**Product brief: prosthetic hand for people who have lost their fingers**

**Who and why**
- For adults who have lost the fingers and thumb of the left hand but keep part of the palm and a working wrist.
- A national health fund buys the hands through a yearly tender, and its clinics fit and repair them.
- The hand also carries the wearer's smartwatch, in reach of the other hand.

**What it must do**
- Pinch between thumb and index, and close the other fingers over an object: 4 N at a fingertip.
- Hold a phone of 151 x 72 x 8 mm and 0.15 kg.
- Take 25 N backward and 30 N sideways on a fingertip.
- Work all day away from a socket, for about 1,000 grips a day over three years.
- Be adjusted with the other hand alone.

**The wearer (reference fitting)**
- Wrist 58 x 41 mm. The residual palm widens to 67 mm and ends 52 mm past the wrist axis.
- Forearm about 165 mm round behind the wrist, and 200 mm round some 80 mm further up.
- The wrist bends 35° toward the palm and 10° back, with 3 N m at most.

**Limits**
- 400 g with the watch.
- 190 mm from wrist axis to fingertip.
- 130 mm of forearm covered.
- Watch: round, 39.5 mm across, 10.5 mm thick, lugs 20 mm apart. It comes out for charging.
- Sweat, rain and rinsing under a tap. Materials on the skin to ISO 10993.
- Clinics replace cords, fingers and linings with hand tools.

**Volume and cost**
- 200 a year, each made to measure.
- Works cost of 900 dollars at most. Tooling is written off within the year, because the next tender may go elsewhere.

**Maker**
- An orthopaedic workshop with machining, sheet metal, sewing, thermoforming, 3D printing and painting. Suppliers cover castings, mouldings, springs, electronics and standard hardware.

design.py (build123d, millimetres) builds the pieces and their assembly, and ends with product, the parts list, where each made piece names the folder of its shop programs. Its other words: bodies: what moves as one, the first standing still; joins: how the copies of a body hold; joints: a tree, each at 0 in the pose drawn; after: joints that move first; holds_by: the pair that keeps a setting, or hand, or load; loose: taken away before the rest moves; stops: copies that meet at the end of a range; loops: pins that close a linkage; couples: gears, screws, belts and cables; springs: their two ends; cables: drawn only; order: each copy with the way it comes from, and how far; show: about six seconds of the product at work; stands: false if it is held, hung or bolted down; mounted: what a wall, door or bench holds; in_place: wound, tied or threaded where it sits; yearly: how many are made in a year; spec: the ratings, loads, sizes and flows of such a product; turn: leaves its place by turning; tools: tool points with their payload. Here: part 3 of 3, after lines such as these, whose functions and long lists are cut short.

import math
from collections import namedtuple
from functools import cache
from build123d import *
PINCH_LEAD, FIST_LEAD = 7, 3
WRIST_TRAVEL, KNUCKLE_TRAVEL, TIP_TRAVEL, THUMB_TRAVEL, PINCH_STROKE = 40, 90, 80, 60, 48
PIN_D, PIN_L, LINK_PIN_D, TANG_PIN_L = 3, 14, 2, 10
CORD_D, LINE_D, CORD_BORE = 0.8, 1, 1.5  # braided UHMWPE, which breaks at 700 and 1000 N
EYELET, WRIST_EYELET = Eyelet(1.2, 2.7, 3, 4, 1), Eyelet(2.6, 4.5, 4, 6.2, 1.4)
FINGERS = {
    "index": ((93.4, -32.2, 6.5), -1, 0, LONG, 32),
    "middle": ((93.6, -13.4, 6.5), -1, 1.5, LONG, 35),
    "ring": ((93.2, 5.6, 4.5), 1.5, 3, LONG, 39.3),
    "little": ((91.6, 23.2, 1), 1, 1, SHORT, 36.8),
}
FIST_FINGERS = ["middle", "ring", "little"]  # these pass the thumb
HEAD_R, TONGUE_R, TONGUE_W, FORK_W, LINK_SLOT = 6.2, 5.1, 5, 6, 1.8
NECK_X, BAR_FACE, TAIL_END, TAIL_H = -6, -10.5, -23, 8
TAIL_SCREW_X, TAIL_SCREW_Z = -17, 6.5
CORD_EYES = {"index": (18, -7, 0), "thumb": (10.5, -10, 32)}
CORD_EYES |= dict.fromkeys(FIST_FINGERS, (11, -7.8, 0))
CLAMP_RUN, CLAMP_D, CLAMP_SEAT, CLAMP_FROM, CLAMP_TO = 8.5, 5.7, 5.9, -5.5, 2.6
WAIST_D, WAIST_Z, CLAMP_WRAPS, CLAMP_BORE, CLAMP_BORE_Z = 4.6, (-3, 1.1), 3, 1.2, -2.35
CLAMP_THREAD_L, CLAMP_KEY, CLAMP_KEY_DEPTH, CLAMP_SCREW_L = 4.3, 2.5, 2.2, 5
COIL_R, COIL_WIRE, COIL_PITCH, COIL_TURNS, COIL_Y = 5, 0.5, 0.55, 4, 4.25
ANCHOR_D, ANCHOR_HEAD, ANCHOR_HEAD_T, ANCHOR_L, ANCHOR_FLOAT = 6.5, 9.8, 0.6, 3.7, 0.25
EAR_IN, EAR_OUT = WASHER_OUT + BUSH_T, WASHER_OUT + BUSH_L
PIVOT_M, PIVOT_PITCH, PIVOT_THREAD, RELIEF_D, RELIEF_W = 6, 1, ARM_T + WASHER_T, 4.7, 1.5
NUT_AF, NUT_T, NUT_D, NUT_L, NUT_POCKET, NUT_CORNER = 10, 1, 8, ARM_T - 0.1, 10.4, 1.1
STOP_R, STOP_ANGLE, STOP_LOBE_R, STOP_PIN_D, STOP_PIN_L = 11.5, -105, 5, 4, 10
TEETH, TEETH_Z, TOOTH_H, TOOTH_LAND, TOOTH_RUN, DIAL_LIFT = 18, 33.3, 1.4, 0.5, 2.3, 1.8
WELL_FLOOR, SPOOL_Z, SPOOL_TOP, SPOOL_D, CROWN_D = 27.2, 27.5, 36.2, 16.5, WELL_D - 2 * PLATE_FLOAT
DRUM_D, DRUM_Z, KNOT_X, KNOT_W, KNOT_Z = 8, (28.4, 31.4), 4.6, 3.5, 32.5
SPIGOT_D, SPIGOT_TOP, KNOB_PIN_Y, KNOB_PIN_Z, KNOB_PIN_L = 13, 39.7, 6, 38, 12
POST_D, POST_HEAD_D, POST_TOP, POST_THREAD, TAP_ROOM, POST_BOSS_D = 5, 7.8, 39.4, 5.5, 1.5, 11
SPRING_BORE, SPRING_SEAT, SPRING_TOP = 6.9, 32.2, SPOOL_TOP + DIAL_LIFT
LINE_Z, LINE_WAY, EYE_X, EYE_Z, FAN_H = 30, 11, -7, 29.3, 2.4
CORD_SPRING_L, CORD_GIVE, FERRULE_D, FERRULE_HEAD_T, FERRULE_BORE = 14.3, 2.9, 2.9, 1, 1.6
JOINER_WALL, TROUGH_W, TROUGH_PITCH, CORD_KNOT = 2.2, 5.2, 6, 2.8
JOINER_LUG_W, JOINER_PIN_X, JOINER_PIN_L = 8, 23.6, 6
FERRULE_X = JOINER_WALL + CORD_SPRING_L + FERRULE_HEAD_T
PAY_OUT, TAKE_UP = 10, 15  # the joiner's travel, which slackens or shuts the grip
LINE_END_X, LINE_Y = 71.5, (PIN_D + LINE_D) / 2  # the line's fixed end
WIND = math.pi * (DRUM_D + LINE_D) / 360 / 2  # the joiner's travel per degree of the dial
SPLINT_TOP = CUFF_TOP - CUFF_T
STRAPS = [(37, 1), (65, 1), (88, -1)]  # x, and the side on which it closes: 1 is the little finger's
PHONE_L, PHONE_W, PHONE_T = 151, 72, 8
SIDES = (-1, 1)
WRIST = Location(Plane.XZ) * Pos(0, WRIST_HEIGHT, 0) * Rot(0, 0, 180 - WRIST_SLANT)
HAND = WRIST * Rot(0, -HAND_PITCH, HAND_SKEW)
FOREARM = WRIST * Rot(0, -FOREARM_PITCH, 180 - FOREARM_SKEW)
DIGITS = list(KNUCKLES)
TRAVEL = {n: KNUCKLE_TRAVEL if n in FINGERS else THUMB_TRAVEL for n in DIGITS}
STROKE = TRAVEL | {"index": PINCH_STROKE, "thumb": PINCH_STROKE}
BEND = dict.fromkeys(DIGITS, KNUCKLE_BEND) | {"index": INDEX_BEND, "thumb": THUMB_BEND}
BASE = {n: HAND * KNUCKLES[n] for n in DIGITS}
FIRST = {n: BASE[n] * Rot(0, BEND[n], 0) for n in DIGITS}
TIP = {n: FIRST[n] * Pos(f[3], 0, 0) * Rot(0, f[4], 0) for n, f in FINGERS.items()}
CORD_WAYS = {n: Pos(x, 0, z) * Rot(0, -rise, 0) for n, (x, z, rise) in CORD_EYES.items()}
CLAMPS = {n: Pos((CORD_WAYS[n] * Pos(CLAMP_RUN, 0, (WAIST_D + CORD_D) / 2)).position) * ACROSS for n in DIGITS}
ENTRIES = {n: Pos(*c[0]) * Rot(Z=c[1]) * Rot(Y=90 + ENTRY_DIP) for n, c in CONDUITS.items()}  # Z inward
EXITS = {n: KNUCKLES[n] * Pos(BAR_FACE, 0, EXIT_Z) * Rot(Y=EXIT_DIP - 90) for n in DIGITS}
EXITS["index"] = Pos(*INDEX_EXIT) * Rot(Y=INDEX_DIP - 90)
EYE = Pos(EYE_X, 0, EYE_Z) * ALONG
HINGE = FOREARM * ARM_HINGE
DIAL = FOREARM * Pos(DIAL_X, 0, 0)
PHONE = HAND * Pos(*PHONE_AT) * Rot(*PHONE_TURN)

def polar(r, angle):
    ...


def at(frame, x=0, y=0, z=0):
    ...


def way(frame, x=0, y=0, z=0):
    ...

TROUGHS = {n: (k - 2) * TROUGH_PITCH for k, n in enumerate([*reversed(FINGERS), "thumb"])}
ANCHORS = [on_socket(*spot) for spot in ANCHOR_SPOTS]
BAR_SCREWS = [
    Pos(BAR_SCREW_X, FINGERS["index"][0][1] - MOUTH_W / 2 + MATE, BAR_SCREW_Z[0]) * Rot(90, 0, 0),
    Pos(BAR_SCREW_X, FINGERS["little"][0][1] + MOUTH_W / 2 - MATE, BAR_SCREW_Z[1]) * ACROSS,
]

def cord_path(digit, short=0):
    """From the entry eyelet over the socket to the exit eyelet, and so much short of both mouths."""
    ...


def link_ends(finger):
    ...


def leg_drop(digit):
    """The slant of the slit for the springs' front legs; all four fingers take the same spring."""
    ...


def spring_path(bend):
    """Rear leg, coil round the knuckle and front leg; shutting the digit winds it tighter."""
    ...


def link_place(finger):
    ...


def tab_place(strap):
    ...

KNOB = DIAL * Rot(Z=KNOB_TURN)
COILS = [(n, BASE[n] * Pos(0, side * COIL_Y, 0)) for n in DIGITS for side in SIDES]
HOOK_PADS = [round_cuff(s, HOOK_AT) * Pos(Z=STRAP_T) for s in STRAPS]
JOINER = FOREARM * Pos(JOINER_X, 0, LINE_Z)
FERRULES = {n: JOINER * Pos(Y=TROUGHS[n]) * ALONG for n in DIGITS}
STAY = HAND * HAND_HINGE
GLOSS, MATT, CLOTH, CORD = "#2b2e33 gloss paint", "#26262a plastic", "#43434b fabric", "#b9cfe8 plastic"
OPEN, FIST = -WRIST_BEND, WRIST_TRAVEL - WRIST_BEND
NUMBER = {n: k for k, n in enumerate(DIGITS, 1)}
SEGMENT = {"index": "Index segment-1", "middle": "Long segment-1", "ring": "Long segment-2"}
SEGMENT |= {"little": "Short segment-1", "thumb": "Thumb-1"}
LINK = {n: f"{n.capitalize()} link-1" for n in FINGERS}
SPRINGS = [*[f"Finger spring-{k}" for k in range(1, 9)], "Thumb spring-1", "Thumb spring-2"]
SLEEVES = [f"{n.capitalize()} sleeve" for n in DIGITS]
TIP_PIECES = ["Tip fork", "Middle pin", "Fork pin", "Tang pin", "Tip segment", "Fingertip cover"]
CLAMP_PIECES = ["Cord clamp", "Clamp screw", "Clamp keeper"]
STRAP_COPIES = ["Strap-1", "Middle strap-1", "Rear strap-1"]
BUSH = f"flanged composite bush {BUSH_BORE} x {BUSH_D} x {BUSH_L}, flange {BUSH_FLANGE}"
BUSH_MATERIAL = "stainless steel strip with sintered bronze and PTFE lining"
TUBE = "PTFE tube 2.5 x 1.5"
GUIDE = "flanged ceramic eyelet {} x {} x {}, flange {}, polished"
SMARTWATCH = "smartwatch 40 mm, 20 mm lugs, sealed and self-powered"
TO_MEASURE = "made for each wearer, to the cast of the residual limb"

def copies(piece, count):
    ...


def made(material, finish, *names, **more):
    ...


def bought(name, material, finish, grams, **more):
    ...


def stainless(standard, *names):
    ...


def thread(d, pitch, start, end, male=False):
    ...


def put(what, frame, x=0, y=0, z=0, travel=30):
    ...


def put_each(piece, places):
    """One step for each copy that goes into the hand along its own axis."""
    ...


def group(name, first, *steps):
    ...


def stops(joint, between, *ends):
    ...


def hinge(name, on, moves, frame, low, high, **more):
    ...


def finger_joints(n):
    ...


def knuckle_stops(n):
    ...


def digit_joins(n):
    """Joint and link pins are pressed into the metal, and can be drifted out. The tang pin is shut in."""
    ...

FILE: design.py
def spring_ends(copy, n, place):
    rear, front = (at(place, *spring_path(BEND[n]) @ end) for end in (0, 1))
    return {"copy": copy, "from": ["hand", rear], "to": [n, front]}


def taut(first, start, second, end):
    """A straight run of cord from one body to the next."""
    heading = (end - start).normalized()
    return [[first, start, heading], [second, end, heading]]


def cord(n):
    """From its ferrule over the wrist, along its sleeve, under the knuckle and round its peg."""
    forward, eye = way(FOREARM, x=-1), FOREARM * EYE * Pos(*polar(0.75, 72 * TROUGHS[n] / TROUGH_PITCH))
    path, channel, peg = HAND * cord_path(n, EYELET.flange_t), FIRST[n] * CORD_WAYS[n], FIRST[n] * CLAMPS[n]
    through = [
        [f"{n} ferrule", at(FERRULES[n], z=FERRULE_X), forward],
        ["joiner", at(FERRULES[n], z=JOINER_WALL), forward],
        *taut("joiner", at(FERRULES[n]), "forearm", at(eye, z=WRIST_EYELET.length)),
        ["forearm", at(eye, z=WRIST_EYELET.flange_t), forward],
        *taut("forearm", at(eye, z=-0.3), "hand", at(HAND * ENTRIES[n], z=-0.3)),
        *[["hand", path @ (k / 12), path % (k / 12)] for k in range(13)],
        *taut("hand", at(HAND * EXITS[n], z=-0.3), n, at(channel, -1)),
        [n, at(channel, 2), way(channel, x=1)],
    ]
    for k in range(4 * CLAMP_WRAPS + 1):
        turn = peg * Rot(Z=-CORD_EYES[n][2] - 90 * k) * Pos(Z=CLAMP_BORE_Z + CORD_D * (CLAMP_WRAPS - k / 4))
        through.append([n, at(turn, y=(WAIST_D + CORD_D) / 2), way(turn, x=1)])
    return {"d": CORD_D, "finish": CORD, "through": through}


def squeeze(n):
    """How far a cord's spring gives between its digit's landing and the wrist's closing stop."""
    entry, lead = WRIST.inverse() * HAND * ENTRIES[n], FIST_LEAD if n in FIST_FINGERS else PINCH_LEAD
    landed, shut = (at(WRIST * Rot(Y=bend) * entry) - at(FOREARM * EYE) for bend in (FIST - lead, FIST))
    return min(round(shut.length - landed.length, 1), CORD_GIVE)


def dial_line():
    """From its knot in the frame round the joiner's pin, and onto the spool."""
    r, rearward = (DRUM_D + LINE_D) / 2, way(FOREARM, x=1)
    through = [["forearm", at(FOREARM, LINE_END_X, -LINE_Y, LINE_Z), -rearward]]
    for angle in (270, 180, 90):
        spot = at(JOINER * Pos(JOINER_PIN_X, 0), *polar(LINE_Y, angle))
        through.append(["joiner", spot, way(JOINER, *polar(1, angle - 90))])
    for angle in range(90, -200, -45):
        spot, heading = at(DIAL, *polar(r, angle), LINE_Z), way(DIAL, *polar(1, angle - 90))
        through.append(["forearm" if angle > -180 else "dial", spot, heading])
    return {"d": LINE_D, "finish": CORD, "through": through}


def give_joint(n):
    place = {"at": at(FERRULES[n], z=FERRULE_X), "axis": way(JOINER, x=-1), "range": [0, CORD_GIVE]}
    return {"name": f"{n} give", "type": "slide", "on": "joiner", "moves": f"{n} ferrule", **place}


def give_spring(n):
    front, rear = (at(FERRULES[n], z=JOINER_WALL + z) for z in (0, CORD_SPRING_L))
    return {"copy": f"Cord spring-{NUMBER[n]}", "from": ["joiner", front], "to": [f"{n} ferrule", rear]}


def give_stops(n):
    return stops(f"{n} give", [f"Cord ferrule-{NUMBER[n]}", "Cord joiner-1"], 0, CORD_GIVE)


def put_eyelets(piece, frames, digits):
    return [put(f"{piece}-{NUMBER[n]}", HAND * frames[n], z=-1, travel=10) for n in digits]


def digit_groups(n):
    k, first = NUMBER[n], FIRST[n]
    back = way(first * Rot(Y=leg_drop(n)), x=-25)
    steps = [put(f"Clamp keeper-{k}", first, z=-1), put(f"Cord clamp-{k}", first, y=-1)]
    steps.append(put(f"Clamp screw-{k}", first, y=1))
    for side, spring in zip(SIDES, SPRINGS[2 * k - 2 :]):
        steps.append({"put": [spring], "path": [way(first, y=-side * COIL_Y), back]})
    if n not in FINGERS:
        steps += [put(f"Knuckle tongue-{k}", first, x=-1), put(f"Knuckle pin-{k}", first, y=1)]
        return [group(n, SEGMENT[n], *steps, put("Thumb cover-1", first, x=1, travel=50))]
    tip = TIP[n]
    root = [put(LINK[n], first, x=1), put(f"Tongue pin-{k}", first, y=1)]
    end = [put(f"Tip fork-{k}", tip, x=-1), put(f"Tang pin-{k}", tip, y=1)]
    end += [put(f"Fingertip cover-{k}", tip, x=1, z=-0.3, travel=40)]
    steps += [
        put(f"@{n} root", link_place(n), x=-1, travel=55),
        put(f"Knuckle pin-{k}", first, y=1),
        put(f"@{n} end", link_place(n), x=1),
        put([f"Fork pin-{k}", f"Middle pin-{k}"], first, y=1),
    ]
    return [
        group(f"{n} root", f"Knuckle tongue-{k}", *root),
        group(f"{n} end", f"Tip segment-{k}", *end),
        group(n, SEGMENT[n], *steps),
    ]


PADS = {n: at(TIP[n], 30) for n in FINGERS}
TONGUE_THREAD = thread(2.5, 0.45, (TAIL_SCREW_X, 0, TAIL_H / 2), (TAIL_SCREW_X, 0, -TAIL_H / 2))
HINGE_THREAD = thread(PIVOT_M, PIVOT_PITCH, (0, 0, -RELIEF_W), (0, 0, -PIVOT_THREAD), male=True)
NUT_THREAD = thread(PIVOT_M, PIVOT_PITCH, (0, 0, NUT_L), (0, 0, 0))
CLAMP_THREAD = thread(3, 0.5, (0, 0, CLAMP_TO), (0, 0, CLAMP_TO - CLAMP_THREAD_L))
ANCHOR_THREAD = thread(3, 0.5, (0, 0, ANCHOR_L), (0, 0, 0))
DIAL_THREAD = thread(2.5, 0.45, (0, 0, SPLINT_TOP), (0, 0, SPLINT_TOP + POST_THREAD))

product = {
    "name": "Cord-driven partial-hand prosthesis with a docked smartwatch",
    "yearly": 200,
    "pieces": {
        **made("PA12", GLOSS, "Hand shell", "Forearm frame", "Cuff plate", "Dial knob"),
        **made("titanium grade 2", GLOSS, "Hinge arm"),  # sweat does not weaken it
        **made("aluminium 6061-T6", GLOSS, "Hand stay"),
        **made("PA12", GLOSS, "Index segment", "Long segment", "Short segment", "Thumb"),
        **made("PA12", MATT, "Knuckle bar", "Spool", "Ratchet ring", "Cord joiner"),
        **made("acetal (POM)", "black plastic", "Pivot shim"),
        **made("PA12", "#6e6e72 plastic", "Tip segment"),
        **made("silicone", "#6e6e72 rubber", "Fingertip cover", "Thumb cover"),
        **made("PA12", "#3e3d44 plastic", "Hand socket", note=TO_MEASURE),
        **made("ABS", "#3e3d44 plastic", "Forearm socket"),
        **made("fabric", CLOTH, "Hand liner", note=TO_MEASURE),  # a spacer knit, which breathes
        **made("foam", CLOTH, "Forearm liner"),
        **made("foam", CLOTH, "Soft cuff"),  # it is faced with fabric
        **made("fabric", CLOTH, "Strap", "Middle strap", "Rear strap", "Loop tab"),
        **made("fabric", "black fabric", "Hook pad"),
        **made("aluminium 6061-T6", "aluminium", "Knuckle tongue", threads=TONGUE_THREAD),
        **made("aluminium 6061-T6", "aluminium", "Tip fork", "Cord ferrule"),
        **made("stainless steel 304", "stainless steel", "Clamp keeper", "Thrust washer"),
        **made("stainless steel 304", "stainless steel", *[f"{n.capitalize()} link" for n in FINGERS]),
        # One spring, drawn at the two angles at which it sits
        **made("stainless spring steel 301", "stainless steel", "Finger spring", "Thumb spring"),
        **made("stainless steel 304", "stainless steel", "Dial spring", "Cord spring"),  # spring-hard wire
        **made("stainless steel 303", "stainless steel", "Pivot screw", threads=HINGE_THREAD),
        **made("stainless steel 303", "stainless steel", "Pivot nut", threads=NUT_THREAD),
        **made("stainless steel 303", "stainless steel", "Dial post", threads=DIAL_THREAD),
        **made("stainless steel 303", "stainless steel", "Cord clamp", threads=CLAMP_THREAD),
        **made("stainless steel 316", "stainless steel", "Socket anchor", threads=ANCHOR_THREAD),
        **stainless(f"ISO2338 {PIN_D}x{PIN_L}", "Knuckle pin", "Middle pin"),
        **stainless(f"ISO2338 {LINK_PIN_D}x{TONGUE_W}", "Tongue pin"),
        **stainless(f"ISO2338 {LINK_PIN_D}x{FORK_W}", "Fork pin"),
        **stainless(f"ISO2338 {LINK_PIN_D}x{TANG_PIN_L}", "Tang pin"),
        **stainless(f"ISO2338 {LINK_PIN_D}x{KNOB_PIN_L}", "Knob pin"),
        **stainless(f"ISO2338 {PIN_D}x{JOINER_PIN_L}", "Joiner pin"),
        **stainless(f"ISO2338 {STOP_PIN_D}x{STOP_PIN_L}", "Stop pin"),
        **stainless("ISO10642 M2.5x10", "Nose screw"),
        **stainless("ISO10642 M2.5x8", "Tongue screw", "Arm screw"),
        **stainless("ISO10642 M2.5x6", "Cuff screw"),
        **stainless("ISO7380 M3x6", "Bar screw", "Socket screw"),
        **stainless("ISO7380 M3x5", "Clamp screw"),
        **stainless("ISO7380 M2.5x6", "Plate screw"),
        **stainless("ISO7089 M3", "Socket washer"),
        "Arm insert": {"bought": "INSERT M2.5x4"},
        "Bar insert": {"bought": "INSERT M3x4"},
        "Cuff insert": {"bought": "INSERT M2.5x4"},
        "Plate insert": {"bought": "INSERT M2.5x4"},
        "Wrist bush": bought(BUSH, BUSH_MATERIAL, "stainless steel", 2.9),
        **{n: bought(TUBE, "PTFE", "white plastic", 0.45, flexible=True) for n in SLEEVES},
        "Entry eyelet": bought(GUIDE.format(*EYELET), "ceramic", MATT, 0.07),
        "Exit eyelet": bought(GUIDE.format(*EYELET), "ceramic", MATT, 0.07),
        "Wrist eyelet": bought(GUIDE.format(*WRIST_EYELET), "ceramic", MATT, 0.22),
        "Edge binding": bought("padded elastic edge binding 7 mm", "fabric", CLOTH, 1),
        "Rear binding": bought("padded elastic edge binding 7 mm", "fabric", CLOTH, 1.2),
        "Strap loop": bought("rectangular loop for 20 mm webbing", "aluminium 6061-T6", "black paint", 0.5),
        "Watch": bought(SMARTWATCH, "aluminium", "#121214 gloss paint", 25),
        "Phone": bought(f"smartphone {PHONE_L} x {PHONE_W}", "glass", "#1d2055 gloss paint", 152, prop=True),
    },
    "bodies": {
        "forearm": ["Forearm frame-1"],
        "hand": [
            *["Hand shell-1", "Knuckle bar-1", "Hand socket-1", "Hand liner-1"],
            *["Hand stay-1", "Wrist bush-1", "Pivot shim-1", "Stop pin-1"],
            *copies("Entry eyelet", 5), *copies("Exit eyelet", 5),
            *[f"{name}-1" for name in SLEEVES],
            *copies("Bar insert", 2), *copies("Bar screw", 2),
            *copies("Socket anchor", 4), *copies("Socket washer", 4), *copies("Socket screw", 4),
            *copies("Knuckle tongue", 5), *copies("Tongue screw", 5),
            *copies("Knuckle pin", 5), *copies("Tongue pin", 4), *SPRINGS,
        ],
        **{n: [SEGMENT[n], *[f"{name}-{NUMBER[n]}" for name in CLAMP_PIECES]] for n in FINGERS},
        **{f"{n} tip": [f"{name}-{NUMBER[n]}" for name in TIP_PIECES] for n in FINGERS},
        **{f"{n} link": [LINK[n]] for n in FINGERS},
        "thumb": ["Thumb-1", "Thumb cover-1", *[f"{name}-5" for name in CLAMP_PIECES]],
        "dial": ["Spool-1", "Dial knob-1", *copies("Knob pin", 2)],
        "joiner": ["Cord joiner-1", "Joiner pin-1", *copies("Cord spring", 5)],
        **{f"{n} ferrule": [f"Cord ferrule-{NUMBER[n]}"] for n in DIGITS},
        "phone": ["Phone-1"],
    },
    "joins": [
        *[join for n in DIGITS for join in digit_joins(n)],
        # The inserts are knurled and set hot
        *[[c, "Knuckle bar-1", "press"] for c in copies("Bar insert", 2)],
        *[[c, "Cuff plate-1", "press"] for c in copies("Plate insert", 4)],
        *[[c, "Forearm frame-1", "press"] for c in copies("Cuff insert", 4) + copies("Arm insert", 2)],
        ["Wrist bush-1", "Hand stay-1", "press"],  # sold oversize for an H7 bore
        ["Stop pin-1", "Hand stay-1", "press"],
        *[[c, "Dial knob-1", "press"] for c in copies("Knob pin", 2)],
        ["Dial post-1", "Forearm frame-1", "press"],
        ["Hand liner-1", "Hand socket-1", "press"],  # a push fit, which comes out for washing
        ["Watch-1", "Cuff plate-1", "snap"],
        # Epoxy on bare faces beds the stay's tang in its sheath, and the arm's screwed foot under the frame
        ["Hand stay-1", "Hand shell-1", "glue"],
        *[[c, "Forearm frame-1", "glue"] for c in ("Wrist eyelet-1", "Hinge arm-1")],
        ["Pivot nut-1", "Hinge arm-1", "glue"],
        ["Joiner pin-1", "Cord joiner-1", "glue"],
        # Medium thread locker: these screws come out with a key. The pivot's takes 3.5 N m, the socket's 0.25
        ["Pivot screw-1", "Pivot nut-1", "glue"],
        *[[*pair, "glue"] for pair in zip(copies("Socket screw", 4), copies("Socket anchor", 4))],
        ["Forearm liner-1", "Forearm socket-1", "glue"],  # self-adhesive; it is peeled off and renewed
        *[[c, "Soft cuff-1", "sew"] for c in ("Edge binding-1", "Rear binding-1")],
        *[[c, "Soft cuff-1", "sew"] for c in STRAP_COPIES + copies("Loop tab", 3)],
        # A pad is sewn to the strap's lower run, and the folded end only hooks onto it
        *[[pad, strap, "sew"] for pad, strap in zip(copies("Hook pad", 3), STRAP_COPIES)],
    ],
    "joints": [
        hinge("wrist", "forearm", "hand", WRIST * Pos(0, -EAR_IN, 0), OPEN, FIST, holds_by="hand"),
        *[hinge(f"{n} knuckle", "hand", n, BASE[n], -BEND[n], TRAVEL[n] - BEND[n]) for n in DIGITS],
        *[joint for n in FINGERS for joint in finger_joints(n)],
        # The pull is needed only to unwind; clockwise the dial clicks round without it
        {
            "name": "dial", "type": "turn-slide", "on": "forearm", "moves": "dial",
            "at": at(DIAL, z=SPOOL_TOP), "axis": way(DIAL, z=-1),
            "range": {"slide": [-DIAL_LIFT, 0], "turn": [-PAY_OUT / WIND, TAKE_UP / WIND]},
            "after": {"dial.slide": -DIAL_LIFT}, "holds_by": ["Ratchet ring-1", "Spool-1"],
        },
        {
            "name": "joiner", "type": "slide", "on": "forearm", "moves": "joiner",
            "at": at(JOINER), "axis": way(JOINER, x=1), "range": [-PAY_OUT, TAKE_UP],
        },
        *[give_joint(n) for n in DIGITS],
        # The phone has no guide: four rubber pads press it into the thumb's rubber crook
        {
            "name": "phone", "type": "slide", "on": "hand", "moves": "phone",
            "at": at(PHONE), "axis": way(PHONE, y=1), "range": [0, PHONE_L], "loose": True,
        },
    ],
    "stops": [
        *stops("wrist", ["Stop pin-1", "Hinge arm-1"], OPEN, FIST),
        *[stop for n in DIGITS for stop in knuckle_stops(n) + give_stops(n)],
        *stops("joiner", ["Cord joiner-1", "Forearm frame-1"], -PAY_OUT, TAKE_UP),
        *stops("dial.slide", ["Spool-1", "Ratchet ring-1"], 0),
        *stops("dial.slide", ["Spool-1", "Dial post-1"], -DIAL_LIFT),
    ],
    "loops": [
        {"between": [f"{n} link", f"{n} tip"], "at": link_ends(n)[1], "axis": way(BASE[n], y=1)}
        for n in FINGERS
    ],
    # These are mean ratios up to the closing stop. The digits run ahead of them (index 1.6, thumb 1.4), land,
    # and wait while their springs give: a cord's arm grows from 8 to 13 mm as its knuckle bends, the index's
    # from 11 to 19. Cords only pull, and the joiner's travel works the digits as the wrist's does
    "couples": [
        *[
            {"follows": f"{n} knuckle", "drive": "wrist", "ratio": turn / WRIST_TRAVEL, "cable": True}
            for n, turn in STROKE.items()
        ],
        {"follows": "joiner", "drive": "dial.turn", "ratio": WIND, "cable": True},
    ],
    "springs": [
        *[spring_ends(copy, *coil) for copy, coil in zip(SPRINGS, COILS)],
        *[give_spring(n) for n in DIGITS],
        {
            "copy": "Dial spring-1",
            "from": ["dial", at(DIAL, z=SPRING_SEAT)], "to": ["forearm", at(DIAL, z=SPRING_TOP)],
        },
    ],
    # No supply rails, motors or wires: the wearer's wrist is the drive, and the watch has its own cell.
    "cables": [*[cord(n) for n in DIGITS], dial_line()],
    "order": [
        *[step for n in DIGITS for step in digit_groups(n)],
        group(
            "fingers", "Knuckle bar-1",
            *put_each("Bar insert", BAR_SCREWS),
            *put_eyelets("Exit eyelet", EXITS, FIST_FINGERS),
            *[put(f"@{n}", BASE[n], x=1, travel=70) for n in FINGERS],
            *[put(f"Tongue screw-{NUMBER[n]}", BASE[n], z=1) for n in FINGERS],
        ),
        group("stay", "Hand stay-1", put(["Wrist bush-1", "Stop pin-1"], STAY, z=-1)),
        group(
            "hand", "Hand shell-1",
            put("@stay", STAY, x=-1, travel=45),
            *put_eyelets("Exit eyelet", EXITS, ["index", "thumb"]),
            put("@fingers", HAND, x=1, travel=40),
            *put_each("Bar screw", BAR_SCREWS),
            put("@thumb", BASE["thumb"], x=1),
            put("Tongue screw-5", BASE["thumb"], z=1),
            # Each sleeve is pushed down its conduit from the rear edge, and its eyelet shuts it in
            *[{"put": [f"{name}-1"], "in_place": "threaded"} for name in SLEEVES],
            *put_eyelets("Entry eyelet", ENTRIES, DIGITS),
            put("Hand socket-1", STAY, x=-1, travel=70),
            *[
                {"put": [f"Socket anchor-{k}"], "path": [way(HAND * place, z=-10), way(HAND, x=-60)]}
                for k, place in enumerate(ANCHORS, 1)
            ],
            *put_each("Socket washer", ANCHORS),
            *put_each("Socket screw", ANCHORS),
            put("Hand liner-1", HAND, x=-1, travel=70),
        ),
        group(
            "dial", "Spool-1",
            *[put(what, DIAL, z=1) for what in ("Dial spring-1", "Dial post-1", "Dial knob-1")],
            put(copies("Knob pin", 2), KNOB, x=1),
        ),
        group("plate", "Cuff plate-1", put(copies("Plate insert", 4), FOREARM, z=-1)),
        *[
            group(f"{n} spring", f"Cord ferrule-{k}", put(f"Cord spring-{k}", JOINER, x=-1))
            for n, k in NUMBER.items()
        ],
        group(
            "joiner", "Cord joiner-1",
            put("Joiner pin-1", JOINER, z=1),
            *[put(f"@{n} spring", JOINER, z=1) for n in DIGITS],
        ),
        group(
            "cuff", "Soft cuff-1",
            put("Edge binding-1", FOREARM, x=-1),
            put("Forearm socket-1", FOREARM, x=1, travel=100),
            put("Rear binding-1", FOREARM, x=1),
            *[put(f"Strap loop-{k}", tab_place(s), z=1) for k, s in enumerate(STRAPS, 1)],
            {"put": copies("Loop tab", 3), "in_place": "threaded"},
        ),
        {"put": ["Forearm frame-1"]},
        put(copies("Cuff insert", 4) + copies("Arm insert", 2), FOREARM, z=-1),
        put("Wrist eyelet-1", FOREARM, x=-1),
        *[put(what, FOREARM, z=-1) for what in ("Hinge arm-1", copies("Arm screw", 2))],
        # The joiner goes in by the hatch, with its cords and the line threaded, and slides into the tunnel
        {"put": ["@joiner"], "path": [way(FOREARM, x=TAKE_UP), way(FOREARM, z=30)]},
        *[put(what, FOREARM, z=1) for what in ("Ratchet ring-1", "@dial", "@plate")],
        put(copies("Plate screw", 2) + copies("Nose screw", 2), FOREARM, z=-1),
        put("@cuff", FOREARM, z=-1, travel=60),
        put(copies("Cuff screw", 5), FOREARM, z=-1, travel=60),
        put("Forearm liner-1", FOREARM, x=1, travel=100),
        {"put": STRAP_COPIES, "in_place": "threaded"},
        # Straps and pads are sewn while the cuff lies flat, and only closed here
        *[put(f"Hook pad-{k}", HOOK_PADS[k - 1], x=side) for k, side in ((1, -1), (2, 1), (3, -1))],
        put("Pivot nut-1", HINGE, z=-1, travel=10),
        put("Thrust washer-1", HINGE, z=1),
        put("@hand", FOREARM, x=-0.3, z=-1, travel=70),
        *[put(what, HINGE, z=1) for what in ("Pivot shim-1", "Pivot screw-1")],
        put("Watch-1", FOREARM, z=1),
        put("Phone-1", PHONE, y=1, travel=PHONE_L),
    ],
    "show": [
        {"move": {"wrist": OPEN}, "seconds": 1},
        {"move": {"phone": PHONE_L}, "seconds": 0.7},
        {"move": {"wrist": FIST - FIST_LEAD}, "seconds": 1.1},
        {"move": {"wrist": FIST, **{f"{n} give": squeeze(n) for n in DIGITS}}, "seconds": 0.3},
        {"move": {"wrist": FIST - FIST_LEAD, **{f"{n} give": 0 for n in DIGITS}}, "seconds": 0.2},
        {"move": {"wrist": OPEN}, "seconds": 0.9},
        {"move": {"dial.slide": -DIAL_LIFT}, "seconds": 0.2},
        {"move": {"dial.turn": -90}, "seconds": 0.3},  # the open hand's cords go slack, and are taken up
        {"move": {"dial.turn": 0}, "seconds": 0.3},
        {"move": {"dial.slide": 0, "phone": 0}, "seconds": 0.7},
        {"move": {"wrist": 0}, "seconds": 1},
    ],
    "tools": [{"on": "Hand shell-1", "at": at(PHONE), "payload_kg": 0.15}],
    "spec": {
        "grams": 365,
        "work": [  # 4 N at the fingertip, in the pinch and in the fist
            {"drive": "wrist", "by": "hand", "out": f"{n} knuckle", "travel": STROKE[n], "newtons": 350}
            for n in ("index", "middle")
        ],
        "loads": [  # at the fingertip's pad, backward and sideways; the wearer's full torque
            {"on": "Tip segment-2", "newtons": 25, "way": way(TIP["middle"], z=1), "at": PADS["middle"]},
            {"on": "Tip segment-1", "newtons": 30, "way": way(TIP["index"], y=1), "at": PADS["index"]},
            {"joint": "wrist", "newton_metres": 3},
        ],
    },
    "stands": False,
    # It is worn: the stump lies in the hand socket too, and the wrist's bones bear the cords' pull
    "mounted": ["Forearm socket-1"],
}
